Hi, I'd like a new build-it-yourself project for school workshops and after-school clubs: a small desk-top clothes rack that takes its washing in when it rains. A pupil drips water on it, it says a warning aloud, and the clothes move in over its own base within three seconds. The clothes are two cut-outs, up to 4 g together. We expect to sell about 5,000 kits a year. Schools own the kits, use them class after class and buy the spares themselves, so it should be cheap but not throwaway. Pupils of ten and up build it with hand tools, and it should survive at least 50 rebuilds. They should be able to see the motor, the battery and the wiring.

It has to work with what schools already own: parts on an 8 mm hole grid with M4 screws, leads with four-way handset plugs (4P4C), and toy bricks with 4.8 mm pins, which they like to plug onto the sensor and sound units. Built up with its cables on and parked with the clothes out, it must fit a storage tray place 250 mm wide, 150 mm deep and 150 mm high. Please keep it under 350 g, because a whole class set gets carried in one crate.

Power is a single 3.7 V lithium cell, since schools won't accept bigger packs. It should last a one-hour lesson with the clothes going in and out all the time, and recharge overnight from an ordinary USB charger. Teachers want one switch that always stops the movement. It's used indoors, but water will be dripped on it every lesson, so think about where that water goes.

## Design

## What a lesson asks of it

The moving load is tiny: 4 g of clothes. Hands are the real load. Pupils overtighten screws, pick the rack up by whatever sticks out and drip water carelessly. I size the frame for someone lifting the whole rack, about 3.1 N, by its longest overhang, and for M4 screws driven to 0.6 N m.

## Getting the washing in, and keeping the water out

| Choice | Options | Result |
|---|---|---|
| Movement | Carriage on a rail | About 60 mm of travel from a half-turn servo needs a pinion 60/π = 19 mm in radius, plus a rack and a guide. Loses. |
| | Level arm on a vertical axis | One servo, one hub, one strip, and no weight to lift. Chosen. |
| Rain plate | On the deck | Water lands beside the controller. Loses. |
| | On a side cantilever | The wet area starts 65 mm beyond the deck's edge. Chosen. |
| Servo column | 68 mm | The hems would hang at 56 mm and hit the rain module's jack, whose top is at 70 mm. Loses. |
| | 100 mm | The hems hang at about 88 mm. Chosen. |
| Frame | Solid aluminium bar | See below. Too heavy. |
| | Moulded plastic | 22 end threads would each need a metal insert. Loses. |
| | Folded aluminium sheet | Light, with threads in the metal. Chosen. |

Two rails stand with their screw lines 80 mm apart, joined by a strip at each end. The deck between them carries the controller, with the cell beneath. The tall column at the right rear carries the servo, the cantilever and the servo's adapter. A 68 mm column at the left rear carries the sound module.

## A frame for many rebuilds

Solid bars of the same outline would weigh 268 × 30 × 10 mm³ × 2.7 g/cm³ = 217 g for the three beams and 54 g for the rails. That leaves 79 g of the 350, while the cell, servo and M4 screws alone take 96 g.

So beams and rails are folded from 1.9 mm 5052-H32. Each end has a folded tab, tapped M4, so beams join without brackets. The tab gives 1.9/0.7 = 2.7 turns. At 0.6 N m a screw pulls about 0.6/(0.2 × 0.004) = 750 N. On half of the thread's cylinder, π × 4 × 1.9 / 2 = 12 mm², that is 63 MPa in shear, under half of the alloy's strength.

Lifting the rack by the cantilever's end bends the beam most at its first pair of slots: 3.1 N × 90 mm = 279 N·mm. The 11.8 mm of web between the slots, counted alone, has a modulus of 11.8 × 1.9²/6 = 7.1 mm³, so it sees 39 MPa. The column's first slots take the full 100 mm, so 44 MPa; the alloy yields at about 190.

A foot of the same sheet stands under the cantilever's outer end. Half a degree in a fold moves that end by 100 × tan 0.5° = 0.9 mm, so the foot's two screws pass through slots that give 1 mm each way. Three folds lead there: the rail's, the column's and the cantilever's own. If all three err the same way, that makes 2.6 mm, and the foot can stand 1.6 mm off the table.

Within each piece, the M4 holes follow the 8 mm grid. One key or spanner fits all 30 M4 screws.

| Piece | Material | Process, and what it asks |
|---|---|---|
| Rails, beams | 5052-H32, 1.9 mm | Stamp, fold, tap, anodise; inside radius one thickness, relief cuts beside the tabs |
| Link strips | 5052-H32, 1.9 mm | Pierce, blank, anodise; one strip serves as frame tie and as arm |
| Foot | 5052-H32, 1.9 mm | Pierce, blank, anodise |
| Deck, servo plate | Clear polycarbonate, 2 and 3 mm | Rout with a 2 mm cutter; flat outlines, no tooling, and the servo stays visible |
| Cell case | Clear polycarbonate, 1.5 mm | Mould the box, with 0.5° draft and a slide for the lead's hole; rout the lid and glue it on |
| Hub | 6061-T6 | Turn, broach, tap; a groove behind the spline takes the chips |
| Module trays | ABS | Mould, paid for by 15,000 a year; 0.5° draft, slides for the end holes |
| Boards | FR4 | Etch, drill, solder; the rain board is varnished except for its contacts |
| Clothes | 0.5 mm card | Die cut, hook included |
| Touch post | Brass, nickel plated | Turn |
| Jack labels | PET film | Die cut |

Each tray has two aluminium sleeves, 12 mm long, which carry the screws' 750 N past the plastic. The 4.8 mm holes in both ends take brick pins. Bricks in both ends would keep the water in the rain module, because the openings at the ends of its floor lie flat on the cantilever. So the floor also has a 6 mm drain, which stands over one of the cantilever's 8 mm round holes.

## The swing axis

Put all 4 g at the last eye, 72 mm out: 0.004 × 0.072² = 2.1 × 10⁻⁵ kg m². The arm brings the total to about 2.4 × 10⁻⁵. Reaching 500 degrees a second (8.7 rad/s) in 0.05 s takes 0.004 N m. A 9 g class metal-gear servo gives 0.06 N m steadily and 0.18 stalled, which is ample.

The servo hangs by its ears under the clear plate, 24 mm from the column's screws. Its stall torque puts 0.18/0.016 = 11 N sideways on each of the two plate screws. Screws on the clear plates are only finger tight, 0.1 N m, which clamps with about 125 N. At a friction of 0.2 that holds 25 N, so the plate stays put.

The hub takes the arm on two M4 screws, through the arm's first and third eyes. The second eye lies over the axis and gives access to the hub's centre screw. There is no bearing outside the servo. The arm is light enough for that, but a pupil who lifts the rack by the last eye puts 3.1 × 0.072 = 0.22 N m across the servo's shaft. That is to be tested; if the shaft suffers, the hub needs a bearing of its own.

The arm turns 90 degrees each way from its parked position. That keeps the cards away from the sound module on the left.

## One cell, four boards

With everything on and the servo starting, the 5.2 V converter gives 1.2 A, which draws about 2.2 A from a cell at 3.3 V. The cell is rated 3.6 A and its plug 3 A. During a swing the draw is about half, 1.1 A.

The slide switch alone turns on the ports' supply, through a transistor, so OFF cuts the servo unless that transistor has failed shorted. Charging runs at 0.2 A and only at OFF.

Three flat four-core leads join the adapter, rain and sound modules to ports A, B and D; port C stays free. The servo's own lead passes through a ferrite sleeve to the adapter. No cable crosses the moving joint.

## Building and repairing

The modules come ready, each board snapped into its tray. Pupils build the right side (rail, column, cantilever, rain module), then the left side, and join them with the strips. They let the foot down to the table and tighten its screws. The deck, adapter module and servo plate follow, then the leads, hub, arm and clothes.

A module comes off with two screws and its plugs; the rain and adapter modules have two nuts as well. The cell peels off its hook-and-loop pad. A pupil could bend or pierce a bare pouch and set it alight, so every cell, spares too, comes glued into a stiff clear case with 1 mm of room to swell. A thumb's 20 N on the middle of the lid, a plate held up at its edges, bends it by 0.0153 × 20 × 35²/750 = 0.5 mm, which doesn't reach a new cell's pouch. But 40 N closes the whole 1 mm, and a swollen cell leaves no gap, so the lid must be stiffer; its thickness is to be worked out. The lead is threaded through the case's end before its plug is crimped. A servo change means taking off arm, hub and plate, and the spare servo is sold with a ferrite on its lead, since the plug doesn't pass through the sleeve.

## Check against the brief

- **Storage place:** met. 227 mm wide, about 130 deep with the lead loops, 131 high.
- **Under 350 g:** estimated at 320 g, of which the foot with its screws takes 9 g and the cell's case 11 g; to be weighed.
- **4 g of clothes:** met, 0.004 N m needed against 0.06.
- **In within three seconds:** to be tested. One second between rain readings plus a 1.4 s swing makes 2.4 s, if the warning plays during the swing and not before it.
- **Both garments over the base:** met. On the arm's last eye the outer card's edge would hang about 10 mm beyond the front strip. So that card hangs two eyes, 16 mm, further in, and parallel to the inner one, or the two would touch. Its edge lies 72 mm along the arm and 12.5 mm beside it. With the clothes in, that is 72 × cos 10° − 12.5 × sin 10° = 69 mm in front of the axis, and the strip's face is at 75 mm.
- **Dripped water:** to be tested. It leaves by the drain in the tray's floor, 84 mm from the deck, and ends on the table. Some can leave by the tray's end holes, the nearer ones 46 mm from the deck. Bricks plugged into both ends block those but not the drain. The jack beside the plate isn't sealed and needs a cover, which isn't drawn yet.
- **Single 3.7 V cell:** met.
- **One-hour lesson:** 1.8 Ah / 1.1 A = 1.6 h of constant swinging; to be tested.
- **Overnight charge:** 1.8/0.2 = 9 h plus the slow finish; to be tested. It can't recharge between lessons. The model leaves out the controller's USB socket, which still needs a place on the board.
- **One switch always stops movement:** missed. OFF stops it in normal use, but not if the transistor that the switch drives fails shorted. The switch must cut the ports' current itself, up to 1.1 A, and this one is rated 0.5 A. The new switch's type, its wiring and its room on the board are to be worked out.
- **8 mm grid, M4, brick pins:** met in size, with holes 8 or 16 mm apart, 4.2 mm for the screws and 4.8 mm for the pins. How well a pin grips in the tray's 1.2 mm wall is to be tested.
- **Schools' own handset leads:** partly met. The plugs fit, but the lead must be wired pin to pin; a crossed telephone cord leaves a module without ground, so it stays dead. Question to the buyer: are the schools' leads crossed? Then the modules and the kit's own leads must both be wired to suit.
- **Visible motor, battery and wiring:** met, though the controller hides most of the battery from straight above; it shows from the front, under the deck.
- **Hand tools:** met. Some nuts need pliers.
- **50 rebuilds:** to be tested. A worn tab thread means a new beam or rail. Overtightened screws can crack acrylic, and pupils do overtighten, so deck and servo plate are polycarbonate, routed because a laser chars it, which costs more.
- **Spoken warning:** the sound module provides it; loudness to be tested.
- **Cheap:** not costed; the prices of the kit and its spares must be known before release.
- **Tipping:** Without a foot the cantilever would make the rack easy to tip. I estimate the centre of gravity 28 mm inside the right rail, so 3 N × 28/76 = about 1 N on the middle of the rain plate would lift the other side. The foot under the cantilever's outer end is 30 mm wide, and the whole rain module lies inside the lines from its corners to the right rail's ends, so pressing on the plate can't tip the rack over.

Weak spots that must still be mended:

- About 6 N on the arm's end bends it for good, and a pupil's hand easily gives that. The arm needs a stiffer section than the tie strip's.
- With the foot 1.6 mm off the table, pressing on the rain plate rocks the rack by 1.6/100, about a degree, before the foot lands. To give 2.6 mm each way, its slots must be about 9.3 mm long instead of 6, with the metal above them to suit.
- On a rearward swing the inner card, hanging still, passes only 3 mm from the column, so a swaying card can brush it. The rain sequence swings to the front, where that card's hem is only 0.2 mm higher than the top of the adapter's tray, so a drooping arm can let a swaying card brush it. That card must be cut narrower and shorter.

Weak spots that I accept:

- Gear play lets the arm's end wander by a few millimetres.
- The two cards hang 8 × sin 38° − 0.5 = 4.4 mm apart and loose in their eyes, so they can brush each other.
- An arm held back for long on a low cell opens the resettable fuse.

## Its switch can fail to stop it

The model below doesn't have the new switch yet, nor the stiffer arm and cell lid, the longer foot slots, the recut card, the jack's cover or the USB socket. These hold up its release, and so do the prices and the buyer's answer on the leads.

design.py (build123d, millimetres) builds the pieces and their assembly, and ends with product, the parts list, where each made piece names the folder of its shop programs. Its other words: bodies: what moves as one, the first standing still; joins: how the copies of a body hold; joints: a tree, each at 0 in the pose drawn; cables: drawn only; order: each copy with the way it comes from, and how far; show: about six seconds of the product at work; slack: loose by nature, but captive; in_place: wound, tied or threaded where it sits; yearly: how many are made in a year; spec: the ratings, loads, sizes and flows of such a product; drives: what moves each axis; tools: tool points with their payload. Part 1 of 2:

FILE: design.py
"""Rain-sensing clothes rack: a teaching model of folded aluminium beams, with one servo axis."""

from math import cos, radians, sin, sqrt

from build123d import *


# ---------------------------------------------------------------- the kit's system
GRID = 8
PITCH = 2 * GRID
HOLE = 4.2  # passes an M4 screw
M4, M4_PITCH = 4, 0.7
M2, M2_PITCH, M2_HOLE = 2, 0.4, 2.2

# ---------------------------------------------------------------- folded beams, rails and strips
SHEET = 1.9  # stock gauge next to 2 mm
BEND_IN = SHEET  # the least radius that the alloy bears
BEND_OUT = BEND_IN + SHEET
HOLE_IN = 6.3  # from the outside of a fold to the holes beside it; screw heads clear the radius
LEG = HOLE_IN + GRID / 2
END = 10  # from a beam's end to its first slot
BEAM_W = 30
BEAM_HOLE = 8
LONG_SLOTS, SHORT_SLOTS, RAIL_HOLES = 6, 4, 6
LONG, SHORT, RAIL = (2 * END + (n - 1) * PITCH for n in (LONG_SLOTS, SHORT_SLOTS, RAIL_HOLES))
SLIT_DEEP, SLIT_R = 1.8, 0.5  # bend relief beside an end tab
BEAM_OPEN, RAIL_OPEN = 35, 90  # so many degrees of the flange's fold are cut away there; 2 of metal stays round each thread
NOTCH_DEEP = 1  # the rail's relief reaches this far into its web
TAB_PROUD = 0.4  # the tab's face stands this far beyond the flanges
TAB_GAP = 0.3
TAB_SHOULDER = 2  # rise of the tab's shoulders
CORNER = 1  # radius of the blank's outer corners
STRIP_HOLES = 11
STRIP_NECK = 0.6  # radius of the notches between the eyes
FOOT_TOP, FOOT_SLOT = 5, 6  # from the foot's screws to its top edge; the slots let it down to the table

# ---------------------------------------------------------------- polycarbonate plates
DECK_HOLES = (11, 7)
DECK_T, DECK_R = 2, 2
STANDOFF_H, STANDOFF_AF = 10, 6
PLATE_T, PLATE_R = 3, 1.5
PLATE_ROWS = 4
PLATE_LEFT = 32.5  # from the column's holes to the free edge
PLATE_DEEP = 33
PLATE_SLOT_X, PLATE_SLOT = -10, 8
SERVO_X = -3 * GRID  # from the column's holes to the servo's axis
WINDOW_PLAY, WINDOW_R = 0.5, 1  # a 2 mm cutter leaves the corners round

# ---------------------------------------------------------------- micro servo, 9 g class
SERVO_L, SERVO_W = 22.8, 12.2
SERVO_UP, SERVO_DOWN = 7.5, 15.9  # case above and below the ears' underside
SERVO_EARS, SERVO_EAR_T, SERVO_PITCH = 32.3, 2.5, 27.8
SERVO_OFF = 5.3  # from the case's middle to the output
SERVO_COLLAR, SERVO_COLLAR_H, SERVO_GEAR = 11.6, 4.5, 5.6
SERVO_CAP = 4  # height of the bottom cap
SERVO_LEAD_Z = -10.3
SPLINE_D, SPLINE_ROOT, SPLINE_TEETH, SPLINE_H = 4.8, 4.3, 21, 3.5  # micro servo spline, 21 teeth
SPLINE_TOP = SERVO_UP + SERVO_COLLAR_H + SPLINE_H

# ---------------------------------------------------------------- hub
HUB_D, HUB_T = 24, 4
HUB_BOSS, HUB_BOSS_H = 9, 2
HUB_H = HUB_T + HUB_BOSS_H
HUB_EDGE = 0.3
HUB_SOCKET, HUB_PLAY = 3, 0.03  # a close push fit on the servo's spline
HUB_RELIEF, HUB_RELIEF_W = 5.1, 0.7  # chip room behind the teeth
HUB_SINK, HUB_SINK_H = 4.5, 1.8  # hides the centre screw's head

# ---------------------------------------------------------------- shirts; the origin is the hook's centre
CARD = 0.5
HOOK_IN, HOOK_OUT = 2.4, 4.2
HOOK_FROM, HOOK_TO = -90, 185  # the throat, 2.1, passes the arm's rim only when the card is tipped back
HOOK_TIP, HOOK_LIFT = 30, 1.8  # how far the card is tipped and lifted to go on or off
SHIRTS = {  # half outline from neck to hem, depth of the hem's curve, radius of its corners, from the hook to the middle
    "yellow": ([(0, -3), (6, -3), (16.5, -15), (13, -20.5), (10.5, -18.5), (11.5, -36)], 2, 3, 4),
    "blue": ([(0, -3), (2, -3), (3.5, -6), (11, -9.5), (13.5, -17), (10.5, -22), (7, -19), (7.5, -34)], 2.5, 1, 0),
}

# ---------------------------------------------------------------- module trays; x = 0 on the screws, the jack toward +x
TRAY_L, TRAY_W, TRAY_H, TRAY_R = 50, 26, 14, 1
TRAY_FRONT = 14  # from the screws to the jack end
TRAY_BACK = TRAY_FRONT - TRAY_L
TRAY_WALL, DRAFT = 1.2, 0.5
TRAY_INNER_R = 1.6
TRAY_SEAT = 12  # the board lies at this height, and a memory card on it clears the rim
PCB = 1.6
SLEEVE_D, SLEEVE_BORE, SLEEVE_EDGE = 7, 4.3, 0.3  # metal sleeves as long as the seat is high take the screws' 750 N, so the plastic doesn't
SLEEVE_GRIP = 4  # length of the seat that a sleeve's knurl bites
RECESS_X, RECESS_L, RECESS_H, RECESS_W = -16, 22, 8, 23.2  # one in each long side; the width is across both
BRICK_HOLE, BRICK_Z = 4.8, 4  # for toy-brick pins, two in each end
DRAIN, DRAIN_X = 6, -3 * GRID  # over one of the cantilever's round holes
RIB_T, RIB_OUT = 1, 2.5  # ribs under the board's far end
RIB_X = RECESS_X - RECESS_L / 2 - TRAY_WALL / 2
TOWER_R = SLEEVE_D / 2 + TRAY_WALL  # towers round the sleeves
TRAY_FILLET = 0.4
CATCH_W, CATCH_H, CATCH_OVER, CATCH_LAND = 4, 1.2, 0.8, 0.5
CATCH_Z = TRAY_SEAT + PCB + 0.3
CATCH_WINDOW = 3  # openings in the floor under the catch and the lips; the cantilever covers the rain tray's, so they don't drain it
NOTCH_W, NOTCH_H = 10.8, 0.8
LIP_Y, LIP_W, LIP_H = 7, 2.4, 0.6  # a low lip on each side of the jack holds the board's near end

# ---------------------------------------------------------------- circuit boards
MODULE_L, MODULE_W, MODULE_R, MODULE_HOLE = 47, 23, 3.5, 4.3
MODULE_X = TRAY_FRONT - TRAY_L / 2
MODULE_SCREWS = [(0, -GRID), (0, GRID)]
COMB_X, COMB_L, COMB_T = -18.5, 27, 0.05  # the rain board's bare, plated copper
FINGERS, FINGER_PITCH, FINGER_W, SPINE_W = 14, 1.45, 0.8, 1
CONTROLLER_L, CONTROLLER_W, CONTROLLER_R = 72, 35, 2
CONTROLLER_SCREWS = [(33, -14.5), (33, 6.5), (-33, 5)]
SPACER_D, SPACER_H = 4, 2
LEAD = PCB + 1  # leads are clipped 1 mm under the board
LEAD_HOLE, PIN_HOLE, WIDE_HOLE = 0.9, 1.05, 1.4  # finished sizes; 2.54 mm headers and sockets take the middle one
HEADER = 2.54  # pitch of pin headers and sockets
ROW_OF_3 = [(-HEADER, 0), (0, 0), (HEADER, 0)]
ROW_OF_2 = [(-HEADER / 2, 0), (HEADER / 2, 0)]

# Modular jack and plug, 4P4C; the mouth lies at y = 0 and faces +y
JACK_W, JACK_L, JACK_H = 10, 12.6, 14
JACK_PITCH = 12.6
JACK_PINS = [((k - 1.5) * HEADER / 2, -9 if k % 2 else -9 - HEADER) for k in range(4)]  # two staggered rows
JACK_PEGS, JACK_PEG, PEG_HOLE = [(-3, -6), (3, -6)], 2, 2.1
JACK_WIRE, JACK_LIP = 0.45, 1.2
SILL_OUT, SILL_T = 1.2, 1  # ledge under the mouth
PLUG_W, PLUG_H, PLUG_IN, PLUG_OUT, PLUG_Z = 7.6, 6.6, 10.4, 2, 7
LATCH_W, LATCH_TAIL, LATCH_T, LATCH_Z, LATCH_BARB = 6, 3, 0.7, 12.2, 0.6
LABEL_W, LABEL_L, LABEL_T, LABEL_R = 9.8, 12.2, 0.2, 0.5

# Sockets whose mouth lies at y = 0 and faces -y
MOTOR_W, MOTOR_L, MOTOR_H, MOTOR_HOOD = 8, 8.5, 7, 3
MOTOR_PINS = [(-1.98, 9.3), (1.98, 9.3)]  # 3.96 pitch
CELL_SOCKET_W, CELL_SOCKET_L, CELL_SOCKET_H = 8, 6.5, 5.5
CELL_PITCH = 2  # PH series
CELL_PINS = [(-CELL_PITCH / 2, 7.2), (CELL_PITCH / 2, 7.2)]
CELL_PLUG_W, CELL_PLUG_H, CELL_PLUG_IN, CELL_PLUG_OUT = 5.8, 4.2, 4.5, 2.5
SERVO_PINS = [(x, 5) for x, _ in ROW_OF_3]  # 2510 series
SERVO_PLUG_W, SERVO_PLUG_L, SERVO_PLUG_H, SERVO_PLUG_Z = 8.6, 12.8, 4.6, 4
PIN, CELL_PIN, GRIP = 0.64, 0.5, 0.04  # square pins of the 2.54 and 2 mm series, and how much tighter the plugs' terminals are
WIRE = 0.6  # other parts' leads

BUZZER_D, BUZZER_H, BUZZER_PINS = 9, 5.5, [(-2, 0), (2, 0)]
POST_D, POST_H, POST_TAIL, POST_EDGE = 4, 19.5, 3, 0.3
SWITCH_L, SWITCH_W, SWITCH_H, SWITCH_TRAVEL = 8.5, 3.7, 3.7, 2
SWITCH_LEVER = (2, 2, 4)
SWITCH_PINS = [(-2.5, 0), (0, 0), (2.5, 0)]
IR_W, IR_L, IR_T, IR_Z, IR_LENS = 6, 6.5, 3, 7.5, 4.6
MIC_D, MIC_H = 6, 3
EYE_D, EYE_H, EYE_Z = 5, 5.5, 1.5  # light sensor
STRIP_SOCKET_H, HEADER_H = 8.5, 8.5
SPEAKER_D, SPEAKER_H, SPEAKER_Z = 23, 7, 2.2
SPEAKER_HOLE, SPEAKER_RINGS = 1.8, ((3, 6), (5.7, 8))  # radius and holes of each ring
SPEAKER_PINS = [(0, -7.5), (0, 7.5)]
HOLDER_W, HOLDER_L, HOLDER_H = 13.9, 16, 1.7  # push-push socket for a microSD card; its mouth faces -y
MEMORY_W, MEMORY_L, MEMORY_T, MEMORY_Z, MEMORY_OUT = 11, 15, 0.7, 0.7, 1.6  # microSD
MEMORY_NOTCH = 0.7

# Where the larger parts stand on their boards: x, y, turn, leads, hole
CONTROLLER_PARTS = {
    **{f"port {name}": ((k - 1.5) * JACK_PITCH, 18.8, 0, JACK_PINS, LEAD_HOLE) for k, name in enumerate("ABCD")},
    "motor 1": (-5.5, -CONTROLLER_W / 2, 0, MOTOR_PINS, WIDE_HOLE),
    "motor 2": (6.3, -CONTROLLER_W / 2, 0, MOTOR_PINS, WIDE_HOLE),
    "cell": (-13.9, -CONTROLLER_W / 2, 0, CELL_PINS, LEAD_HOLE),
    "switch": (-24.1, -12.7, 90, SWITCH_PINS, LEAD_HOLE),
    "buzzer": (-31, -12.7, 0, BUZZER_PINS, LEAD_HOLE),
    "post": (-30, -1.5, 0, [(0, 0)], POST_TAIL + 0.2),
    "infrared": (-27.1, 6.3, 0, ROW_OF_3, LEAD_HOLE),
    "microphone": (-28.2, 11.5, 0, ROW_OF_2, LEAD_HOLE),
    "light": (28.3, 9.8, 0, ROW_OF_2, LEAD_HOLE),
    "radio 1": (11.9, -6.3, 90, ROW_OF_3, PIN_HOLE),
    "radio 2": (22.3, -13.8, 0, ROW_OF_3, PIN_HOLE),
    "header": (22.3, 2.5, 0, ROW_OF_3, PIN_HOLE),
}
RAIN_PARTS = {"port": (TRAY_FRONT + 2, 0, -90, JACK_PINS, LEAD_HOLE)}
AUDIO_PARTS = {**RAIN_PARTS, "speaker": (-16.5, 0, 0, SPEAKER_PINS, LEAD_HOLE), "card": (-25.8, -1, 0, [], 0)}
ADAPTER_PARTS = {**RAIN_PARTS, "servo": (-21, 0, -90, SERVO_PINS, PIN_HOLE)}

# ---------------------------------------------------------------- cell, ferrite, screws
CELL_L, CELL_W, CELL_T = 51.5, 34, 10  # pouch cell 103450
CELL_R, CELL_BOARD, CELL_WAIST = 3, 4, 0.25  # the sleeve draws in between the pouch and its protection board
CELL_X, CELL_Y = 2, -4  # from the deck's middle
CASE_WALL, CASE_PLAY, CASE_SWELL, CASE_R = 1.5, 0.5, 1, 2  # a pouch can swell by a tenth of its thickness
CASE_L, CASE_W = (size + 2 * (CASE_PLAY + CASE_WALL) for size in (CELL_L, CELL_W))
CASE_H = CASE_WALL + CELL_T + CASE_SWELL  # without the lid
CASE_EXIT_Y, CASE_EXIT = -13.8, (2.4, 4)  # the lead's hole: place, width and height
PAD_L, PAD_W, PAD_T = 40, 16, 1.5  # each half of the hook-and-loop pad
FERRITE_D, FERRITE_BORE, FERRITE_L = 8, 5, 10.5
HEAD_AF, HEAD_D, HEAD_H, HEAD_KEY = 7, 7.6, 3.2, 2.5
SHORT_SCREW, MEDIUM_SCREW, LONG_SCREW = 6, 16, 20
NUT_H, M2_NUT_AF, M2_NUT_H = 3.2, 4, 1.6
EAR_SCREW = 10
BOARD_SCREW, HUB_SCREW = 8, 4

# ---------------------------------------------------------------- where things stand
SIDE = (STRIP_HOLES - 1) * GRID / 2  # rails and columns, left and right
STRIP_Z = GRID / 2
RAIL_Y = [END + k * PITCH for k in range(RAIL_HOLES)]
DECK_ROWS = (RAIL_Y[0], RAIL_Y[3])
DECK_Y, DECK_Z = sum(DECK_ROWS) / 2, LEG + STANDOFF_H
COLUMN_ROWS = RAIL_Y[4:]
COLUMN_Y = sum(COLUMN_ROWS) / 2
COLUMN_FRONT, COLUMN_WEB = COLUMN_Y - BEAM_W / 2, SIDE + HOLE_IN
SLOT_Z = [LEG + END + k * PITCH for k in range(LONG_SLOTS)]
TALL_TOP, SHORT_TOP = LEG + LONG, LEG + SHORT
SHELF_Z = SLOT_Z[1] + HOLE_IN  # top of the cantilever
RAIN_X = COLUMN_WEB + END + 3 * PITCH
ADAPTER_Z = (SLOT_Z[3] + SLOT_Z[4]) / 2
CONTROLLER_Y, CONTROLLER_Z = DECK_Y - 0.5, DECK_Z + DECK_T + SPACER_H
PLATE_Y = COLUMN_Y - GRID / 2
AXIS_X, AXIS_Y = SIDE + SERVO_X, PLATE_Y - SERVO_OFF
SERVO_Z = TALL_TOP - SERVO_EAR_T
HUB_Z = SERVO_Z + SPLINE_TOP - HUB_SOCKET
ARM_Z = HUB_Z + HUB_H
ARM_TURN = 10
HANGERS = {"blue": (6 * GRID, 48), "yellow": (7 * GRID, 48)}  # radius on the arm, turn of the card
SWAY, SWAY_MOST = 10, 35  # how far the cards are swung from upright, and can be
REST = {"blue": 0, "yellow": -11}  # where their weight leaves them
FERRITE_AT, FERRITE_WAY = (21, 72, 41), (1, 0, 0.2)

UP = (Align.CENTER, Align.CENTER, Align.MIN)
DOWN = (Align.CENTER, Align.CENTER, Align.MAX)
BEHIND = (Align.CENTER, Align.MAX, Align.MIN)
AHEAD = (Align.CENTER, Align.MIN, Align.MIN)


# ================================================================ frame
def fold(reach):
    """Section of one fold: the corner at the origin, a web of that reach toward -x and a leg toward +y."""
    with BuildSketch() as section:
        Rectangle(reach, LEG, align=(Align.MAX, Align.MIN))
        with Locations((-SHEET, SHEET)):
            Rectangle(reach, LEG, align=(Align.MAX, Align.MIN), mode=Mode.SUBTRACT)
        fillet(section.vertices().sort_by_distance((0, 0, 0))[0], BEND_OUT)
        fillet(section.vertices().sort_by_distance((-SHEET, SHEET, 0))[0], BEND_IN)
    return section.sketch


def fold_relief(opening):
    """What a flange's fold gives up beside a tab; the tab's own fold and the flange's both start at the origin."""
    with BuildPart() as relief:
        with BuildSketch(Plane.XZ):
            with Locations((-SLIT_DEEP, SHEET / 2)):
                Rectangle(LEG, SHEET + 0.2, align=(Align.MIN, Align.CENTER))
        revolve(axis=Axis((0, 0, BEND_OUT), (1, 0, 0)), revolution_arc=opening)
        fillet(relief.edges().filter_by(GeomType.LINE).group_by(Axis.X)[0], SLIT_R)
    return relief.part


def folded_angle(length, inner, outer, opening, full_tab):
    """A web from y = inner to a flange whose outside is y = outer, with a tab folded up at each end: at its full width, or from the web's with a shoulder."""
    tangent, root = outer - BEND_OUT, length / 2 - BEND_OUT
    tab_edge = outer - SHEET - TAB_GAP
    neck = tab_edge if full_tab else tangent
    flange, tab, relief = fold(outer - inner), fold(BEND_OUT + SLIT_DEEP), fold_relief(opening)
    with BuildPart() as angle:
        with BuildSketch(Plane.YZ):
            with Locations((outer, 0)):
                add(flange)
        extrude(amount=length / 2 - TAB_PROUD)
        fillet(angle.edges().filter_by(Axis.Y).group_by(Axis.Z)[-1].sort_by(Axis.X)[-1], CORNER)
        with Locations((root, tangent, 0)):  # room for the tab, and its relief
            Box(LEG, tangent - inner, SHEET, align=(Align.MIN, Align.MAX, Align.MIN), mode=Mode.SUBTRACT)
            add(relief, mode=Mode.SUBTRACT)
        with BuildSketch(Plane.XZ.offset(-inner)):
            with Locations((length / 2, 0)):
                add(tab)
        extrude(amount=inner - neck)
        if full_tab:  # a notch parts the two folds
            with BuildSketch():
                with Locations((root - SLIT_DEEP / 2, tangent - NOTCH_DEEP)):
                    RectangleRounded(SLIT_DEEP, LEG, SLIT_R, align=(Align.CENTER, Align.MIN))
            extrude(amount=BEND_OUT - SLIT_R, mode=Mode.SUBTRACT)
        else:
            with BuildSketch(Plane.YZ.offset(length / 2)):
                Polygon((neck, BEND_OUT), (tab_edge, BEND_OUT + TAB_SHOULDER), (tab_edge, LEG), (neck, LEG), align=None)
            extrude(amount=-SHEET)
        fillet(angle.edges().filter_by(Axis.X).group_by(Axis.Z)[-1].group_by(Axis.X)[-1].sort_by(Axis.Y)[-1], CORNER)
        mirror(about=Plane.YZ)
    return angle.part


def make_beam(slots):
    length = 2 * END + (slots - 1) * PITCH
    half = folded_angle(length, 0, BEAM_W / 2, BEAM_OPEN, full_tab=False)
    with BuildPart() as beam:
        add(half)
        with GridLocations(PITCH, 0, slots, 1):  # each slot runs from the web round the fold into the flange
            with Locations((0, GRID, 0)):
                Cylinder(HOLE / 2, SHEET, align=UP, mode=Mode.SUBTRACT)
                Box(HOLE, BEAM_W / 2, HOLE_IN, align=AHEAD, mode=Mode.SUBTRACT)
            with Locations((0, BEAM_W / 2, HOLE_IN)):
                Cylinder(HOLE / 2, 3 * SHEET, rotation=(90, 0, 0), mode=Mode.SUBTRACT)
        mirror(about=Plane.XZ)
        with GridLocations(PITCH, 0, slots - 1, 1):
            Hole(BEAM_HOLE / 2)
        with Locations(*[(0, y, HOLE_IN) for y in (-GRID, 0, GRID)]):  # tapped M4 straight into both tabs: 2.7 turns, for 0.6 N m
            Cylinder(M4 / 2, length, rotation=(0, 90, 0), mode=Mode.SUBTRACT)
    return beam.part


def make_long_beam():
    return make_beam(LONG_SLOTS)


def make_short_beam():
    return make_beam(SHORT_SLOTS)


def make_rail():
    angle = folded_angle(RAIL, HOLE_IN - LEG, HOLE_IN, RAIL_OPEN, full_tab=True)
    with BuildPart() as rail:
        add(angle)
        with GridLocations(PITCH, 0, RAIL_HOLES, 1):
            Cylinder(HOLE / 2, SHEET, align=UP, mode=Mode.SUBTRACT)
            with Locations((0, HOLE_IN, HOLE_IN)):
                Cylinder(HOLE / 2, 3 * SHEET, rotation=(90, 0, 0), mode=Mode.SUBTRACT)
        with Locations((0, 0, HOLE_IN)):  # tapped M4 in both tabs
            Cylinder(M4 / 2, RAIL, rotation=(0, 90, 0), mode=Mode.SUBTRACT)
    return rail.part


def make_link_strip():
    notch = sqrt((GRID / 2 + STRIP_NECK) ** 2 - (GRID / 2) ** 2)
    waist = notch * GRID / (GRID / 2 + STRIP_NECK)
    with BuildPart() as strip:
        with BuildSketch():
            Rectangle(2 * SIDE, waist)
            with GridLocations(GRID, 2 * notch, STRIP_HOLES - 1, 2):
                Circle(STRIP_NECK, mode=Mode.SUBTRACT)
            with GridLocations(GRID, 0, STRIP_HOLES, 1):
                Circle(GRID / 2)
                Circle(HOLE / 2, mode=Mode.SUBTRACT)
        extrude(amount=SHEET)
    return strip.part


def make_foot():
    """y = 0 on the screws; the lower edge stands on the table."""
    with BuildPart() as foot:
        with BuildSketch():
            with Locations((0, FOOT_TOP)):
                RectangleRounded(BEAM_W, FOOT_TOP + SLOT_Z[1], CORNER, align=(Align.CENTER, Align.MAX))
            with GridLocations(PITCH, 0, 2, 1):
                SlotOverall(FOOT_SLOT, HOLE, rotation=90, mode=Mode.SUBTRACT)
        extrude(amount=SHEET)
    return foot.part


def make_deck():
    across, deep = DECK_HOLES
    with BuildPart() as deck:
        with BuildSketch():
            RectangleRounded(across * GRID, deep * GRID, DECK_R)
            with GridLocations(GRID, (deep - 1) * GRID, across, 2):
                Circle(HOLE / 2, mode=Mode.SUBTRACT)
            with GridLocations((across - 1) * GRID, GRID, 2, deep - 2):
                Circle(HOLE / 2, mode=Mode.SUBTRACT)
            with Locations(*[(x, y + CONTROLLER_Y - DECK_Y) for x, y in CONTROLLER_SCREWS]):
                Circle(M2_HOLE / 2, mode=Mode.SUBTRACT)
        extrude(amount=DECK_T)
    return deck.part


def make_servo_plate():
    with BuildPart() as plate:
        with BuildSketch():
            with Locations((GRID / 2, 0)):
                RectangleRounded(PLATE_LEFT + GRID / 2, PLATE_DEEP, PLATE_R, align=(Align.MAX, Align.CENTER))
            with GridLocations(0, GRID, 1, PLATE_ROWS):
                Circle(HOLE / 2, mode=Mode.SUBTRACT)
                with Locations((PLATE_SLOT_X, 0)):
                    SlotOverall(PLATE_SLOT, HOLE, mode=Mode.SUBTRACT)
            with Locations((SERVO_X, 0)):
                RectangleRounded(SERVO_W + WINDOW_PLAY, SERVO_L + WINDOW_PLAY, WINDOW_R, mode=Mode.SUBTRACT)
                with GridLocations(0, SERVO_PITCH, 1, 2):
                    Circle(M2_HOLE / 2, mode=Mode.SUBTRACT)
        extrude(amount=PLATE_T)
    return plate.part


def make_cell_case():
    """Open below, where the lid goes; z = 0 on the side that the pad holds."""
    with BuildPart() as case:
        with BuildSketch(Plane.XY.offset(-CASE_H)):
            RectangleRounded(CASE_L, CASE_W, CASE_R)
        extrude(amount=CASE_H, taper=DRAFT)
        with BuildSketch(Plane.XY.offset(-CASE_H)):
            RectangleRounded(CASE_L - 2 * CASE_WALL, CASE_W - 2 * CASE_WALL, CASE_R / 2)
        extrude(amount=CASE_H - CASE_WALL, taper=DRAFT, mode=Mode.SUBTRACT)
        with Locations((-CASE_L / 2, CASE_EXIT_Y, -CASE_WALL - CELL_T / 2)):
            Box(4 * CASE_WALL, *CASE_EXIT, mode=Mode.SUBTRACT)
    return case.part


def make_cell_lid():
    with BuildPart() as lid:
        with BuildSketch():
            RectangleRounded(CASE_L, CASE_W, CASE_R)
        extrude(amount=CASE_WALL)
    return lid.part


# ================================================================ the swing axis
def spline_points(play=0):
    """Corners of the servo's spline, tip and root in turn."""
    step = 180 / SPLINE_TEETH
    radii = ((SPLINE_D + play) / 2, (SPLINE_ROOT + play) / 2)
    return [(radii[k % 2] * cos(radians(k * step)), radii[k % 2] * sin(radians(k * step))) for k in range(2 * SPLINE_TEETH)]


def make_servo_case():
    """The ears' underside lies on z = 0, the output on the z axis, and the lead leaves toward -y."""
    with BuildPart() as case:
        with BuildSketch(Plane.XY.offset(-SERVO_DOWN)):
            with Locations((0, SERVO_OFF)):
                RectangleRounded(SERVO_W, SERVO_L, 0.8)
        extrude(amount=SERVO_DOWN + SERVO_UP)
        for z in (SERVO_CAP - SERVO_DOWN, -1):  # seams of the bottom cap and the top cover
            with BuildSketch(Plane.XY.offset(z)):
                with Locations((0, SERVO_OFF)):
                    Rectangle(SERVO_W + 1, SERVO_L + 1)
                    RectangleRounded(SERVO_W - 0.4, SERVO_L - 0.4, 0.6, mode=Mode.SUBTRACT)
            extrude(amount=0.2, mode=Mode.SUBTRACT)
        with BuildSketch():
            with Locations((0, SERVO_OFF)):
                RectangleRounded(SERVO_W, SERVO_EARS, 1)
                with GridLocations(0, SERVO_PITCH, 1, 2):
                    Circle(M2_HOLE / 2, mode=Mode.SUBTRACT)
                with GridLocations(0, SERVO_EARS, 1, 2):  # the ears are slit to their ends
                    Rectangle(1.1, SERVO_EARS - SERVO_PITCH, mode=Mode.SUBTRACT)
        extrude(amount=SERVO_EAR_T)
        with BuildSketch(Plane.XY.offset(SERVO_UP)):
            Circle(SERVO_COLLAR / 2)
            with Locations((0, SERVO_COLLAR / 2 + 0.5)):
                Circle(SERVO_GEAR / 2)
        extrude(amount=SERVO_COLLAR_H)
        fillet(case.edges().group_by(Axis.Z)[-1], 0.6)
        with Locations((0, 0, SERVO_UP + SERVO_COLLAR_H)):
            Hole(SPLINE_D / 2 + 0.05, SERVO_COLLAR_H)
        with Locations((0, SERVO_OFF, -SERVO_DOWN)):  # heads of the four case screws, in corner pockets
            with GridLocations(SERVO_W - 2.6, SERVO_L - 2.6, 2, 2):
                Box(3, 3, 1, align=UP, mode=Mode.SUBTRACT)
                Cylinder(1.1, 1, align=UP)
        with Locations((0, SERVO_OFF - SERVO_L / 2, SERVO_LEAD_Z)):
            Box(4.2, 6, 1.6, mode=Mode.SUBTRACT)
    return case.part


def make_servo_output():
    with BuildPart() as output:
        with Locations((0, 0, SERVO_UP)):
            Cylinder(SPLINE_D / 2, SERVO_COLLAR_H, align=UP)
        with BuildSketch(Plane.XY.offset(SPLINE_TOP)):
            Polygon(*spline_points(), align=None)
        extrude(amount=-SPLINE_H)
        with Locations((0, 0, SPLINE_TOP)):
            Hole(M2 / 2, SPLINE_H + 1)
    return output.part


def make_hub():
    with BuildPart() as hub:
        Cylinder(HUB_BOSS / 2, HUB_BOSS_H, align=UP)
        with Locations((0, 0, HUB_BOSS_H)):
            Cylinder(HUB_D / 2, HUB_T, align=UP)
        rims = hub.edges().filter_by(GeomType.CIRCLE)
        chamfer(rims.group_by(SortBy.RADIUS)[-1] + rims.group_by(Axis.Z)[0], HUB_EDGE)
        with BuildSketch():
            Polygon(*spline_points(HUB_PLAY), align=None)
        extrude(amount=HUB_SOCKET, mode=Mode.SUBTRACT)
        Cone(SPLINE_ROOT / 2 + HUB_EDGE, SPLINE_ROOT / 2, HUB_EDGE, align=UP, mode=Mode.SUBTRACT)
        with Locations((0, 0, HUB_SOCKET)):
            Cylinder(HUB_RELIEF / 2, HUB_RELIEF_W, align=DOWN, mode=Mode.SUBTRACT)
        with Locations((0, 0, HUB_H)):
            CounterBoreHole(M2_HOLE / 2, HUB_SINK / 2, HUB_SINK_H)
            with PolarLocations(GRID, 4):  # tapped M4
                Hole(M4 / 2)
    return hub.part


def make_shirt(colour):
    half, hem, corner, middle = SHIRTS[colour]
    x, y = half[-1]
    band = (HOOK_IN + HOOK_OUT) / 2
    with BuildPart() as shirt:
        with BuildSketch() as outline:
            with BuildLine():
                Polyline(*[(middle - u, v) for u, v in half[:0:-1]], *[(middle + u, v) for u, v in half[1:]])
                ThreePointArc((middle + x, y), (middle, y - hem), (middle - x, y))
            make_face()
            fillet(outline.vertices().group_by(Axis.Y)[0], corner)
            with BuildLine():
                hook = CenterArc((0, 0), band, HOOK_FROM, HOOK_TO - HOOK_FROM)
            SlotArc(hook, HOOK_OUT - HOOK_IN)
        extrude(amount=CARD)
    return shirt.part


def make_yellow_shirt():
    return make_shirt("yellow")


def make_blue_shirt():
    return make_shirt("blue")


# ================================================================ module tray
def taper(height):
    return height * sin(radians(DRAFT))


def tray_outside():
    with BuildPart() as outside:
        with BuildSketch(Plane.XY.offset(TRAY_H)):
            with Locations((MODULE_X, 0)):
                RectangleRounded(TRAY_L, TRAY_W, TRAY_R)
        extrude(amount=-TRAY_H, taper=DRAFT)
        with BuildSketch():
            with Locations((RECESS_X, 0)), GridLocations(0, RECESS_W + 4, 1, 2):
                Rectangle(RECESS_L, 4 + 2 * taper(RECESS_H))
        extrude(amount=RECESS_H, taper=DRAFT, mode=Mode.SUBTRACT)
    return outside.part


def tray_room():
    """The hollow of the tray, round its ribs, screw towers and the steps behind the recesses."""
    inside, bore = TRAY_W / 2 - TRAY_WALL, SLEEVE_D + 0.3
    with BuildPart() as room:
        with BuildSketch(Plane.XY.offset(TRAY_H)):
            with Locations((MODULE_X, 0)):
                RectangleRounded(TRAY_L - 2 * TRAY_WALL, 2 * inside, TRAY_INNER_R)
        extrude(amount=TRAY_WALL - TRAY_H, taper=DRAFT)
        with BuildSketch(Plane.XY.offset(TRAY_WALL)):  # steps behind the recesses
            with Locations((RECESS_X, 0)), GridLocations(0, 2 * inside + 1, 1, 2):
                Rectangle(RECESS_L + 2 * TRAY_WALL, TRAY_W - RECESS_W + 1 + 2 * taper(RECESS_H))
        extrude(amount=RECESS_H, taper=DRAFT, mode=Mode.SUBTRACT)
        with BuildSketch(Plane.XY.offset(TRAY_WALL)):  # towers and ribs
            with GridLocations(0, 2 * (GRID + 3), 1, 2):
                SlotCenterToCenter(6, 2 * TOWER_R, rotation=90)
            with Locations((RIB_X, 0)), GridLocations(0, 2 * inside, 1, 2):
                Rectangle(RIB_T + 2 * taper(TRAY_SEAT), 2 * RIB_OUT)
        extrude(amount=TRAY_SEAT - TRAY_WALL, taper=DRAFT, mode=Mode.SUBTRACT)
        fillet(room.edges().group_by(Axis.Z)[0], TRAY_FILLET)
        with BuildSketch(Plane.XY.offset(TRAY_SEAT)) as core:  # above each sleeve's seat the tower is cored square toward the side wall
            with Locations((0, GRID)):
                Circle(bore / 2)
                Rectangle(bore, bore / 2, align=(Align.CENTER, Align.MIN))
            fillet(core.vertices().group_by(Axis.Y)[-1], 1)
            mirror(about=Plane.XZ)
        extrude(amount=SLEEVE_GRIP - TRAY_SEAT, taper=DRAFT)
    return room.part


def tray_ends():
    """The catch and the two lips: where each stands on an end wall's outside, facing in, and its width."""
    return [(Pos(TRAY_BACK, 0), CATCH_W), *[(Pos(TRAY_FRONT, y) * Rot(0, 0, 180), LIP_W) for y in (-LIP_Y, LIP_Y)]]


def tray_window(width):
    """The way from below to a catch's underside, which the mould's steel takes."""
    wall = TRAY_WALL + taper(TRAY_H)
    with BuildPart() as window:
        for z, long, wide in ((0, CATCH_WINDOW, width + 2), (CATCH_Z, CATCH_WINDOW - 0.9, width + 0.4)):
            with BuildSketch(Plane.XY.offset(z)):
                with Locations((wall + taper(1.1 * z), 0)):
                    Rectangle(long, wide, align=(Align.MIN, Align.CENTER))
        loft()
    return window.part


def make_tray():
    outside, room = tray_outside(), tray_room()
    windows = [(at, tray_window(width)) for at, width in tray_ends()]
    root, tip = 0.3, TRAY_WALL + CATCH_OVER
    with BuildPart() as tray:
        add(outside)
        add(room, mode=Mode.SUBTRACT)
        with GridLocations(0, PITCH, 1, 2):
            Cone(SLEEVE_D / 2 - taper(SLEEVE_GRIP), SLEEVE_D / 2, SLEEVE_GRIP, align=UP, mode=Mode.SUBTRACT)
        with Locations((DRAIN_X, 0, 0)):
            Cone(DRAIN / 2 - taper(TRAY_WALL), DRAIN / 2, TRAY_WALL, align=UP, mode=Mode.SUBTRACT)
        for at, window in windows:  # the wall under a catch leans the other way
            extrude(at * window.faces().sort_by(Axis.X)[0], amount=TRAY_WALL / 2, dir=-Plane(at).x_dir)
            add(at * window, mode=Mode.SUBTRACT)
        with Locations((TRAY_FRONT, 0, TRAY_H)):  # notch for the jack
            Box(2 * TRAY_WALL, NOTCH_W, NOTCH_H, align=(Align.MAX, Align.CENTER, Align.MAX), mode=Mode.SUBTRACT)
        with Locations((MODULE_X, 0, BRICK_Z)), GridLocations(TRAY_L, PITCH, 2, 2):
            Cylinder(BRICK_HOLE / 2, 4 * TRAY_WALL, rotation=(0, 90, 0), mode=Mode.SUBTRACT)
        with BuildSketch(Plane.XZ):  # the catch snaps over the board's far end
            with Locations((TRAY_BACK, 0)):
                Polygon((root, CATCH_Z), (tip, CATCH_Z), (tip, CATCH_Z + CATCH_LAND), (tip - CATCH_OVER, TRAY_H + CATCH_H), (root, TRAY_H + CATCH_H), align=None)
        extrude(amount=CATCH_W / 2, both=True)
        with Locations((TRAY_FRONT - root, 0, CATCH_Z)), GridLocations(0, 2 * LIP_Y, 1, 2):  # the board's near end is slid under the lips first
            Box(tip - root, LIP_W, TRAY_H + LIP_H - CATCH_Z, align=(Align.MAX, Align.CENTER, Align.MIN))
    return tray.part


# ================================================================ circuit boards
def seat(parts, name):
    """Where a part stands on the top of its board."""
    x, y, turn, *_ = parts[name]
    return Pos(x, y, PCB) * Rot(0, 0, turn)


def lead_holes(parts):
    """Every hole for a lead or a jack's peg: x, y and diameter."""
    holes = []
    for name, (*_, leads, hole) in parts.items():
        wanted = [(lead, hole) for lead in leads] + [(peg, PEG_HOLE) for peg in JACK_PEGS if name.startswith("port")]
        holes += [(*tuple((seat(parts, name) * Pos(*at)).position)[:2], d) for at, d in wanted]
    return holes


def make_board(size, middle, screws, screw_hole, parts):
    with BuildPart() as board:
        with BuildSketch():
            with Locations((middle, 0)):
                RectangleRounded(*size)
            with Locations(*screws):
                Circle(screw_hole / 2, mode=Mode.SUBTRACT)
            for x, y, d in lead_holes(parts):
                with Locations((x, y)):
                    Circle(d / 2, mode=Mode.SUBTRACT)
        extrude(amount=PCB)
    return board.part


def make_controller_board():
    return make_board((CONTROLLER_L, CONTROLLER_W, CONTROLLER_R), 0, CONTROLLER_SCREWS, M2_HOLE, CONTROLLER_PARTS)


def make_module_board(parts):
    return make_board((MODULE_L, MODULE_W, MODULE_R), MODULE_X, MODULE_SCREWS, MODULE_HOLE, parts)


def comb(way):
    """The strips of one comb, spine first: x, y, length and width. way: the end at which its spine lies."""
    short = SPINE_W + FINGER_PITCH - FINGER_W
    spine = (COMB_X + way * (COMB_L - SPINE_W) / 2, 0, SPINE_W, (FINGERS - 1) * FINGER_PITCH + FINGER_W)
    return [spine, *[(COMB_X + way * short / 2, way * (k - (FINGERS - 1) / 2) * FINGER_PITCH, COMB_L - short, FINGER_W) for k in range(0, FINGERS, 2)]]


def make_rain_board():
    bare = make_module_board(RAIN_PARTS)
    with BuildPart() as board:
        add(bare)
        with BuildSketch(Plane.XY.offset(PCB)):
            for x, y, long, wide in comb(1) + comb(-1):
                with Locations((x, y)):
                    Rectangle(long, wide)
        extrude(amount=COMB_T)
    return board.part


def make_audio_board():
    return make_module_board(AUDIO_PARTS)


def make_adapter_board():
    return make_module_board(ADAPTER_PARTS)


def make_touch_post():
    with BuildPart() as post:
        Cylinder(POST_D / 2, POST_H, align=UP)
        Cylinder(POST_TAIL / 2, LEAD, align=DOWN)  # soldered through the board
        ends = post.edges().filter_by(GeomType.CIRCLE).group_by(Axis.Z)
        chamfer(ends[0] + ends[-1], POST_EDGE)
    return post.part


def make_jack_label():
    with BuildPart() as label:
        with BuildSketch():
            RectangleRounded(LABEL_W, LABEL_L, LABEL_R)
        extrude(amount=LABEL_T)
    return label.part


# ================================================================ bought parts on the boards
def make_jack_contacts():
    floor = PLUG_Z - PLUG_H / 2
    with BuildPart() as contacts:
        for x, y in JACK_PINS:
            with Locations((x, y, -LEAD)):
                Box(JACK_WIRE, JACK_WIRE, LEAD + floor, align=UP)
            with Locations((x, 0.2 - JACK_L, floor - JACK_WIRE)):
                Box(JACK_WIRE, JACK_L / 2, JACK_WIRE, align=AHEAD)
                Box(JACK_WIRE, JACK_WIRE, floor, align=AHEAD)
    return contacts.part


def make_jack():
    contacts = make_jack_contacts()
    floor, roof = PLUG_Z - PLUG_H / 2 - 0.1, PLUG_Z + PLUG_H / 2 + 0.1
    with BuildPart() as jack:
        Box(JACK_W, JACK_L, JACK_H, align=BEHIND)
        with Locations((0, -5, 1.5)):  # studs on both sides
            Cylinder(0.8, JACK_W + 2.2, rotation=(0, 90, 0))
        with Locations((0, 0, floor - SILL_T)):
            Box(PLUG_W, SILL_OUT, SILL_T, align=AHEAD)
        with Locations(*JACK_PEGS):
            Cylinder(JACK_PEG / 2, LEAD, align=DOWN)
        with Locations((0, 0, floor)):
            Box(PLUG_W + 0.2, PLUG_IN, roof - floor, align=BEHIND, mode=Mode.SUBTRACT)
            Box(LATCH_W + 0.6, JACK_LIP, LATCH_Z - LATCH_BARB - floor, align=BEHIND, mode=Mode.SUBTRACT)
            Box(LATCH_TAIL + 0.4, JACK_LIP, JACK_H - 0.8 - floor, align=BEHIND, mode=Mode.SUBTRACT)
        with Locations((0, -JACK_LIP, roof)):  # the latch's room, open at the back
            Box(LATCH_W + 1, JACK_L, LATCH_Z + 0.5 - roof, align=BEHIND, mode=Mode.SUBTRACT)
        with Locations(*[(x, -JACK_L, floor - JACK_WIRE) for x, _ in JACK_PINS]):  # comb for the contacts
            Box(JACK_WIRE + 0.1, JACK_L - PLUG_IN, 4.2, align=AHEAD, mode=Mode.SUBTRACT)
        add(contacts, mode=Mode.SUBTRACT)
    return jack.part


def make_modular_plug():
    top = PLUG_Z + PLUG_H / 2
    shoulder, tail = -JACK_LIP - 0.05, PLUG_OUT + 1.5
    with BuildPart() as plug:
        with Locations((0, PLUG_OUT, PLUG_Z - PLUG_H / 2)):
            Box(PLUG_W, PLUG_IN + PLUG_OUT, PLUG_H, align=BEHIND)
        chamfer(plug.edges().filter_by(Axis.Z), 0.3)
        with BuildSketch(Plane.YZ):
            Polygon((0.4 - PLUG_IN, top), (1.6 - PLUG_IN, top), (1.6 - PLUG_IN, top + 0.2), (shoulder, LATCH_Z - LATCH_T), (shoulder, LATCH_Z), (0.4 - PLUG_IN, top + LATCH_T), align=None)
        extrude(amount=LATCH_W / 2, both=True)
        with BuildSketch(Plane.YZ):
            Polygon((shoulder, LATCH_Z - LATCH_T), (tail, LATCH_Z), (tail, LATCH_Z + LATCH_T), (shoulder, LATCH_Z), align=None)
        extrude(amount=LATCH_TAIL / 2, both=True)
        with Locations((0, tail, LATCH_Z + LATCH_T / 2)):  # nib under the latch's tip
            Box(LATCH_TAIL, LATCH_T, 1.5 * LATCH_T, align=(Align.CENTER, Align.MAX, Align.MAX))
        with Locations((0, PLUG_OUT, PLUG_Z)):  # the flat cable goes in here
            Box(5.2, 14, 2.7, mode=Mode.SUBTRACT)
    return plug.part


def angled_pins(leads, size, height, tip):
    """Square pins that rise from the board and turn level toward -y, as far as tip."""
    with BuildPart() as pins:
        for x, y in leads:
            with Locations((x, y, -LEAD)):
                Box(size, size, LEAD + height + size / 2, align=UP)
            with Locations((x, tip, height - size / 2)):
                Box(size, y - tip, size, align=AHEAD)
    return pins.part


def make_motor_pins():
    return angled_pins(MOTOR_PINS, 0.9, MOTOR_H / 2, 1.5)


def make_motor_socket():
    pins = make_motor_pins()
    with BuildPart() as socket:
        Box(MOTOR_W, MOTOR_L, MOTOR_H, align=AHEAD)
        with BuildSketch(Plane.XZ):  # two round-bottomed ways under an open top
            with Locations(*[(x, MOTOR_H / 2 - 1) for x, _ in MOTOR_PINS]):
                Circle(1.6)
            with Locations((0, MOTOR_H / 2 - 1)):
                Rectangle(MOTOR_W - 0.84, MOTOR_H, align=(Align.CENTER, Align.MIN))
        extrude(amount=1.5 - MOTOR_L, mode=Mode.SUBTRACT)
        with BuildSketch(Plane.YZ):  # the hood that latches a plug
            Polygon((MOTOR_L, MOTOR_H), (MOTOR_L, MOTOR_H + 1), (-MOTOR_HOOD, MOTOR_H + 1), (-MOTOR_HOOD, MOTOR_H + 0.2), (1 - MOTOR_HOOD, MOTOR_H - 0.5), (1.2 - MOTOR_HOOD, MOTOR_H), align=None)
        extrude(amount=MOTOR_W / 2 - 0.1, both=True)
        add(pins, mode=Mode.SUBTRACT)
    return socket.part


def make_cell_pins():
    return angled_pins(CELL_PINS, CELL_PIN, CELL_SOCKET_H / 2, 1)


def make_cell_socket():
    pins = make_cell_pins()
    with BuildPart() as socket:
        Box(CELL_SOCKET_W, CELL_SOCKET_L, CELL_SOCKET_H, align=AHEAD)
        with Locations((0, CELL_PLUG_IN / 2, CELL_SOCKET_H / 2)):
            Box(CELL_PLUG_W + 0.2, CELL_PLUG_IN, CELL_PLUG_H + 0.2, mode=Mode.SUBTRACT)
        with Locations((0, CELL_SOCKET_L, CELL_SOCKET_H - 0.4)), GridLocations(3.2, 0, 2, 1):
            Box(0.6, 4, 0.4, align=BEHIND, mode=Mode.SUBTRACT)
        add(pins, mode=Mode.SUBTRACT)
    return socket.part


def make_cell_plug():
    pins, low = angled_pins(CELL_PINS, CELL_PIN - GRIP, CELL_SOCKET_H / 2, 0.5), (CELL_SOCKET_H - CELL_PLUG_H) / 2
    with BuildPart() as plug:
        with Locations((0, -CELL_PLUG_OUT, low)):
            Box(CELL_PLUG_W, CELL_PLUG_OUT + CELL_PLUG_IN, CELL_PLUG_H, align=AHEAD)
            Box(0.8, CELL_PLUG_OUT, CELL_PLUG_H + 0.6, align=AHEAD)  # key
        with Locations(*[(x, -CELL_PLUG_OUT, CELL_SOCKET_H / 2) for x, _ in CELL_PINS]):
            Box(1.7, 2 * CELL_PLUG_OUT, 2, mode=Mode.SUBTRACT)
        add(pins, mode=Mode.SUBTRACT)
    return plug.part


def make_servo_pins():
    return angled_pins(SERVO_PINS, PIN, SERVO_PLUG_Z, -7)


def make_servo_socket():
    pins = make_servo_pins()
    with BuildPart() as socket:
        Box(SERVO_PLUG_W, 3.3, SERVO_PLUG_Z + SERVO_PLUG_H / 2, align=AHEAD)
        Box(2 * HEADER, 8, SERVO_PLUG_Z - SERVO_PLUG_H / 2, align=BEHIND)  # tongue that keys the plug
        add(pins, mode=Mode.SUBTRACT)
    return socket.part


def make_servo_plug():
    pins = angled_pins(SERVO_PINS, PIN - GRIP, SERVO_PLUG_Z, -7.5)
    with BuildPart() as plug:
        with Locations((0, 0, SERVO_PLUG_Z - SERVO_PLUG_H / 2)):
            Box(SERVO_PLUG_W, SERVO_PLUG_L, SERVO_PLUG_H, align=BEHIND)
        with Locations((0, -3.2, SERVO_PLUG_Z + SERVO_PLUG_H / 2)), Locations(*ROW_OF_3):  # windows for the terminals' barbs
            Box(1.1, 2.8, 1.6, mode=Mode.SUBTRACT)
        with Locations((0, -SERVO_PLUG_L, SERVO_PLUG_Z)), Locations(*ROW_OF_3):
            Box(1.9, 8, 3, mode=Mode.SUBTRACT)
        add(pins, mode=Mode.SUBTRACT)
    return plug.part


def make_buzzer():
    with BuildPart() as buzzer:
        Cylinder(BUZZER_D / 2, BUZZER_H, align=UP)
        fillet(buzzer.edges().sort_by(Axis.Z)[-1], 0.3)
        with Locations((0, 0, BUZZER_H)):
            Hole(0.8, 1.5)
        with Locations(*BUZZER_PINS):
            Cylinder(WIRE / 2, LEAD, align=DOWN)
    return buzzer.part


def make_switch_body():
    with BuildPart() as body:
        Box(SWITCH_L, SWITCH_W, SWITCH_H, align=UP)
        fillet(body.edges().filter_by(Axis.Y).group_by(Axis.Z)[-1], 0.4)
        with Locations((0, 0, SWITCH_H)):
            Box(SWITCH_LEVER[0] + SWITCH_TRAVEL, SWITCH_LEVER[1] + 0.1, 1, align=DOWN, mode=Mode.SUBTRACT)
        with Locations(*SWITCH_PINS):
            Box(WIRE, 0.4, LEAD, align=DOWN)
    return body.part


def make_switch_lever():
    long, wide, high = SWITCH_LEVER
    with BuildPart() as lever:
        with Locations((SWITCH_TRAVEL / 2, 0, SWITCH_H - 1)):
            Box(long, wide, high + 1, align=UP)
    return lever.part


def make_infrared_receiver():
    with BuildPart() as receiver:
        with Locations((0, 0.8, IR_Z)):
            Box(IR_W, IR_L, IR_T, align=AHEAD)
        fillet(receiver.edges().filter_by(Axis.Z), 0.5)
        with Locations((0, 0.8 + IR_L / 2, IR_Z + IR_T)):
            Sphere(IR_LENS / 2)
    return receiver.part


def make_infrared_legs():
    with BuildPart() as legs:
        with Locations((0, -0.2, -LEAD)), Locations(*ROW_OF_3):
            Box(0.5, 0.4, LEAD + IR_Z + 1, align=AHEAD)
        with Locations((0, -0.2, IR_Z + 0.6)), Locations(*ROW_OF_3):
            Box(0.5, 1, 0.4, align=AHEAD)
    return legs.part


def make_microphone():
    with BuildPart() as can:
        Cylinder(MIC_D / 2, MIC_H, align=UP)
        fillet(can.edges().filter_by(GeomType.CIRCLE), 0.25)
        with Locations(*ROW_OF_2):
            Cylinder(WIRE / 2, LEAD, align=DOWN)
    return can.part


def make_microphone_cloth():
    with BuildPart() as cloth:
        with Locations((0, 0, MIC_H)):
            Cylinder(MIC_D / 2 - 0.4, 0.2, align=UP)
    return cloth.part


def make_light_sensor():
    with BuildPart() as eye:
        with Locations((0, 0, EYE_Z)):
            Cylinder(EYE_D / 2, EYE_H, align=UP)
            fillet(eye.edges().sort_by(Axis.Z)[-1], 0.5)
            Cylinder(EYE_D / 2 + 0.4, 1, align=UP)
            with Locations(*ROW_OF_2):
                Box(1.1, 0.5, EYE_Z, align=DOWN)  # the leads' shoulders stand on the board
                Box(0.5, 0.5, EYE_Z + LEAD, align=DOWN)
    return eye.part


def make_pin_socket():
    with BuildPart() as socket:
        Box(3 * HEADER, 2.5, STRIP_SOCKET_H, align=UP)
        with Locations((0, 0, STRIP_SOCKET_H)), Locations(*ROW_OF_3):
            Box(0.9, 0.9, 6.5, align=DOWN, mode=Mode.SUBTRACT)
            Box(1.5, 1.5, 0.3, align=DOWN, mode=Mode.SUBTRACT)
        with Locations(*ROW_OF_3):
            Box(WIRE, 0.25, LEAD, align=DOWN)
    return socket.part


def make_header_pins():
    with BuildPart() as pins:
        with Locations((0, 0, -LEAD)), Locations(*ROW_OF_3):
            Box(PIN, PIN, LEAD + HEADER_H, align=UP)
    return pins.part


def make_header_bar():
    with BuildPart() as bar:
        Box(3 * HEADER, 2.5, 2.5, align=UP)
        chamfer(bar.edges().filter_by(Axis.Z), 0.4)
        with Locations(*ROW_OF_3):
            Box(PIN - GRIP, PIN - GRIP, 2.5, align=UP, mode=Mode.SUBTRACT)
    return bar.part


def make_speaker():
    with BuildPart() as speaker:
        with Locations((0, 0, SPEAKER_Z)):
            Cylinder(SPEAKER_D / 2, SPEAKER_H, align=UP)
        fillet(speaker.edges().filter_by(GeomType.CIRCLE), 0.5)
        with Locations((0, 0, SPEAKER_Z + SPEAKER_H - 1)):  # room over the diaphragm
            Cylinder(SPEAKER_D / 2 - 1.2, 2, align=DOWN, mode=Mode.SUBTRACT)
        with Locations((0, 0, SPEAKER_Z + SPEAKER_H)):
            Hole(SPEAKER_HOLE / 2, 2)
            for radius, count in SPEAKER_RINGS:
                with PolarLocations(radius, count):
                    Hole(SPEAKER_HOLE / 2, 2)
        with Locations(*SPEAKER_PINS):
            Cylinder(1.1, SPEAKER_Z, align=UP)
            Cylinder(WIRE / 2, LEAD, align=DOWN)
    return speaker.part


def make_card_socket():
    with BuildPart() as socket:
        Box(HOLDER_W, HOLDER_L, HOLDER_H, align=UP)
        fillet(socket.edges().filter_by(Axis.Y).group_by(Axis.Z)[-1], 0.3)
        with Locations((0, -HOLDER_L / 2, MEMORY_Z)):
            Box(MEMORY_W + 0.2, MEMORY_L - MEMORY_OUT, MEMORY_T + 0.1, align=AHEAD, mode=Mode.SUBTRACT)
        with Locations((MEMORY_W / 2 + 0.1, 0, MEMORY_Z)):  # the latch lies in the card's notch
            Cylinder(MEMORY_NOTCH - 0.1, MEMORY_T + 0.1, align=UP)
        with Locations((-4, 0, HOLDER_H)), GridLocations(0, 9, 1, 2):  # windows punched in the shell
            Box(1.2, 2.4, 0.8, mode=Mode.SUBTRACT)
    return socket.part


def make_memory_card():
    with BuildPart() as card:
        with BuildSketch(Plane.XY.offset(MEMORY_Z)):
            with Locations((0, -HOLDER_L / 2 - MEMORY_OUT)):
                RectangleRounded(MEMORY_W, MEMORY_L, 0.8, align=(Align.CENTER, Align.MIN))
            with Locations((MEMORY_W / 2, 0)):
                Circle(MEMORY_NOTCH, mode=Mode.SUBTRACT)
        extrude(amount=MEMORY_T)
    return card.part


# ================================================================ other bought parts
def make_cell():
    with BuildPart() as cell:
        Box(CELL_L, CELL_W, CELL_T, align=UP)
        fillet(cell.edges().filter_by(Axis.X), CELL_R)
        fillet(cell.faces().filter_by(Axis.X).edges(), 1)
        with BuildSketch(Plane.YZ.offset(CELL_BOARD - CELL_L / 2)):
            with Locations((0, CELL_T / 2)):
                Rectangle(CELL_W + 1, CELL_T + 1)
                RectangleRounded(CELL_W - 2 * CELL_WAIST, CELL_T - 2 * CELL_WAIST, CELL_R - CELL_WAIST, mode=Mode.SUBTRACT)
        extrude(amount=1, mode=Mode.SUBTRACT)
    return cell.part


def make_pad():
    with BuildPart() as pad:
        with BuildSketch():
            RectangleRounded(PAD_L, PAD_W, 2)
        extrude(amount=PAD_T)
    return pad.part


def make_ferrite():
    with BuildPart() as sleeve:
        Cylinder(FERRITE_D / 2, FERRITE_L)
        Hole(FERRITE_BORE / 2)
        chamfer(sleeve.edges().filter_by(GeomType.CIRCLE), 0.3)
    return sleeve.part


def make_kit_screw(length):
    """M4, driven by a 7 mm spanner or a 2.5 mm key; the head's corners are turned off above and below."""
    r = HEAD_D / 2
    with BuildPart() as screw:
        with BuildSketch(Plane.XZ):
            Polygon((0, 0), (r - 0.9, 0), (r, 0.6), (r, HEAD_H - 0.5), (r - 0.5, HEAD_H), (0, HEAD_H), align=None)
        revolve(axis=Axis.Z)
        with BuildSketch():
            RegularPolygon(HEAD_AF / 2, 6, major_radius=False)
        extrude(amount=HEAD_H, mode=Mode.INTERSECT)
        with BuildSketch(Plane.XY.offset(HEAD_H)):
            RegularPolygon(HEAD_KEY / 2, 6, major_radius=False)
        extrude(amount=1 - HEAD_H, mode=Mode.SUBTRACT)
        Cylinder(M4 / 2, length, align=DOWN)
        chamfer(screw.edges().sort_by(Axis.Z)[0], 0.4)
    return screw.part

def make_pan_screw(length):
    """ISO 7045, M2."""
    with BuildPart() as screw:
        Cylinder(M2, 1.6, align=UP)
        fillet(screw.edges().sort_by(Axis.Z)[-1], 0.85)
        with Locations((0, 0, 1.6)):
            Box(2, 0.45, 1, align=DOWN, mode=Mode.SUBTRACT)
            Box(0.45, 2, 1, align=DOWN, mode=Mode.SUBTRACT)
        Cylinder(M2 / 2, length, align=DOWN)
        chamfer(screw.edges().sort_by(Axis.Z)[0], 0.24)
    return screw.part


def make_hexagon(thread, flats, height):
    """A nut or a standoff, tapped through."""
    corner = flats / sqrt(3)
    with BuildPart() as hexagon:
        Cylinder(corner, height, align=UP)
        chamfer(hexagon.edges().filter_by(GeomType.CIRCLE), 0.9 * (corner - flats / 2))
        with BuildSketch():
            RegularPolygon(flats / 2, 6, major_radius=False)
        extrude(amount=height, mode=Mode.INTERSECT)
        Hole(thread / 2)
    return hexagon.part


def make_sleeve():
    with BuildPart() as sleeve:
        Cylinder(SLEEVE_D / 2, TRAY_SEAT, align=UP)
        chamfer(sleeve.edges().filter_by(GeomType.CIRCLE), SLEEVE_EDGE)
        Hole(SLEEVE_BORE / 2)
    return sleeve.part


def make_spacer():
    with BuildPart() as spacer:
        Cylinder(SPACER_D / 2, SPACER_H, align=UP)
        Hole(M2_HOLE / 2)
    return spacer.part


# ================================================================ places
def frame(origin, x, z):
    return Location(Plane(origin=origin, x_dir=x, z_dir=z))


X, Y, Z = Vector(1, 0, 0), Vector(0, 1, 0), Vector(0, 0, 1)
AT_DECK = Pos(0, DECK_Y, DECK_Z)
AT_CONTROLLER = Pos(0, CONTROLLER_Y, CONTROLLER_Z)
AT_AUDIO = Pos(-SIDE, COLUMN_Y, SHORT_TOP)
AT_RAIN = Pos(RAIN_X, COLUMN_Y, SHELF_Z) * Rot(0, 0, 180)
AT_ADAPTER = frame((SIDE, COLUMN_FRONT, ADAPTER_Z), X, -Y)
IN_TRAY = Pos(0, 0, TRAY_SEAT)
AT_SERVO = Pos(AXIS_X, AXIS_Y, SERVO_Z)
AT_ARM = Pos(AXIS_X, AXIS_Y, ARM_Z) * Rot(0, 0, ARM_TURN)
ON = {name: AT_CONTROLLER * seat(CONTROLLER_PARTS, name) for name in CONTROLLER_PARTS}
ON.update({name: AT_AUDIO * IN_TRAY * seat(AUDIO_PARTS, name) for name in ("speaker", "card")})
ON["servo"] = AT_ADAPTER * IN_TRAY * seat(ADAPTER_PARTS, "servo")
ON.update({name: at * IN_TRAY * seat(RAIN_PARTS, "port") for name, at in (("audio", AT_AUDIO), ("rain", AT_RAIN), ("adapter", AT_ADAPTER))})
JACKS = ["port A", "port B", "port C", "port D", "audio", "rain", "adapter"]
PLUGGED = [name for name in JACKS if name != "port C"]
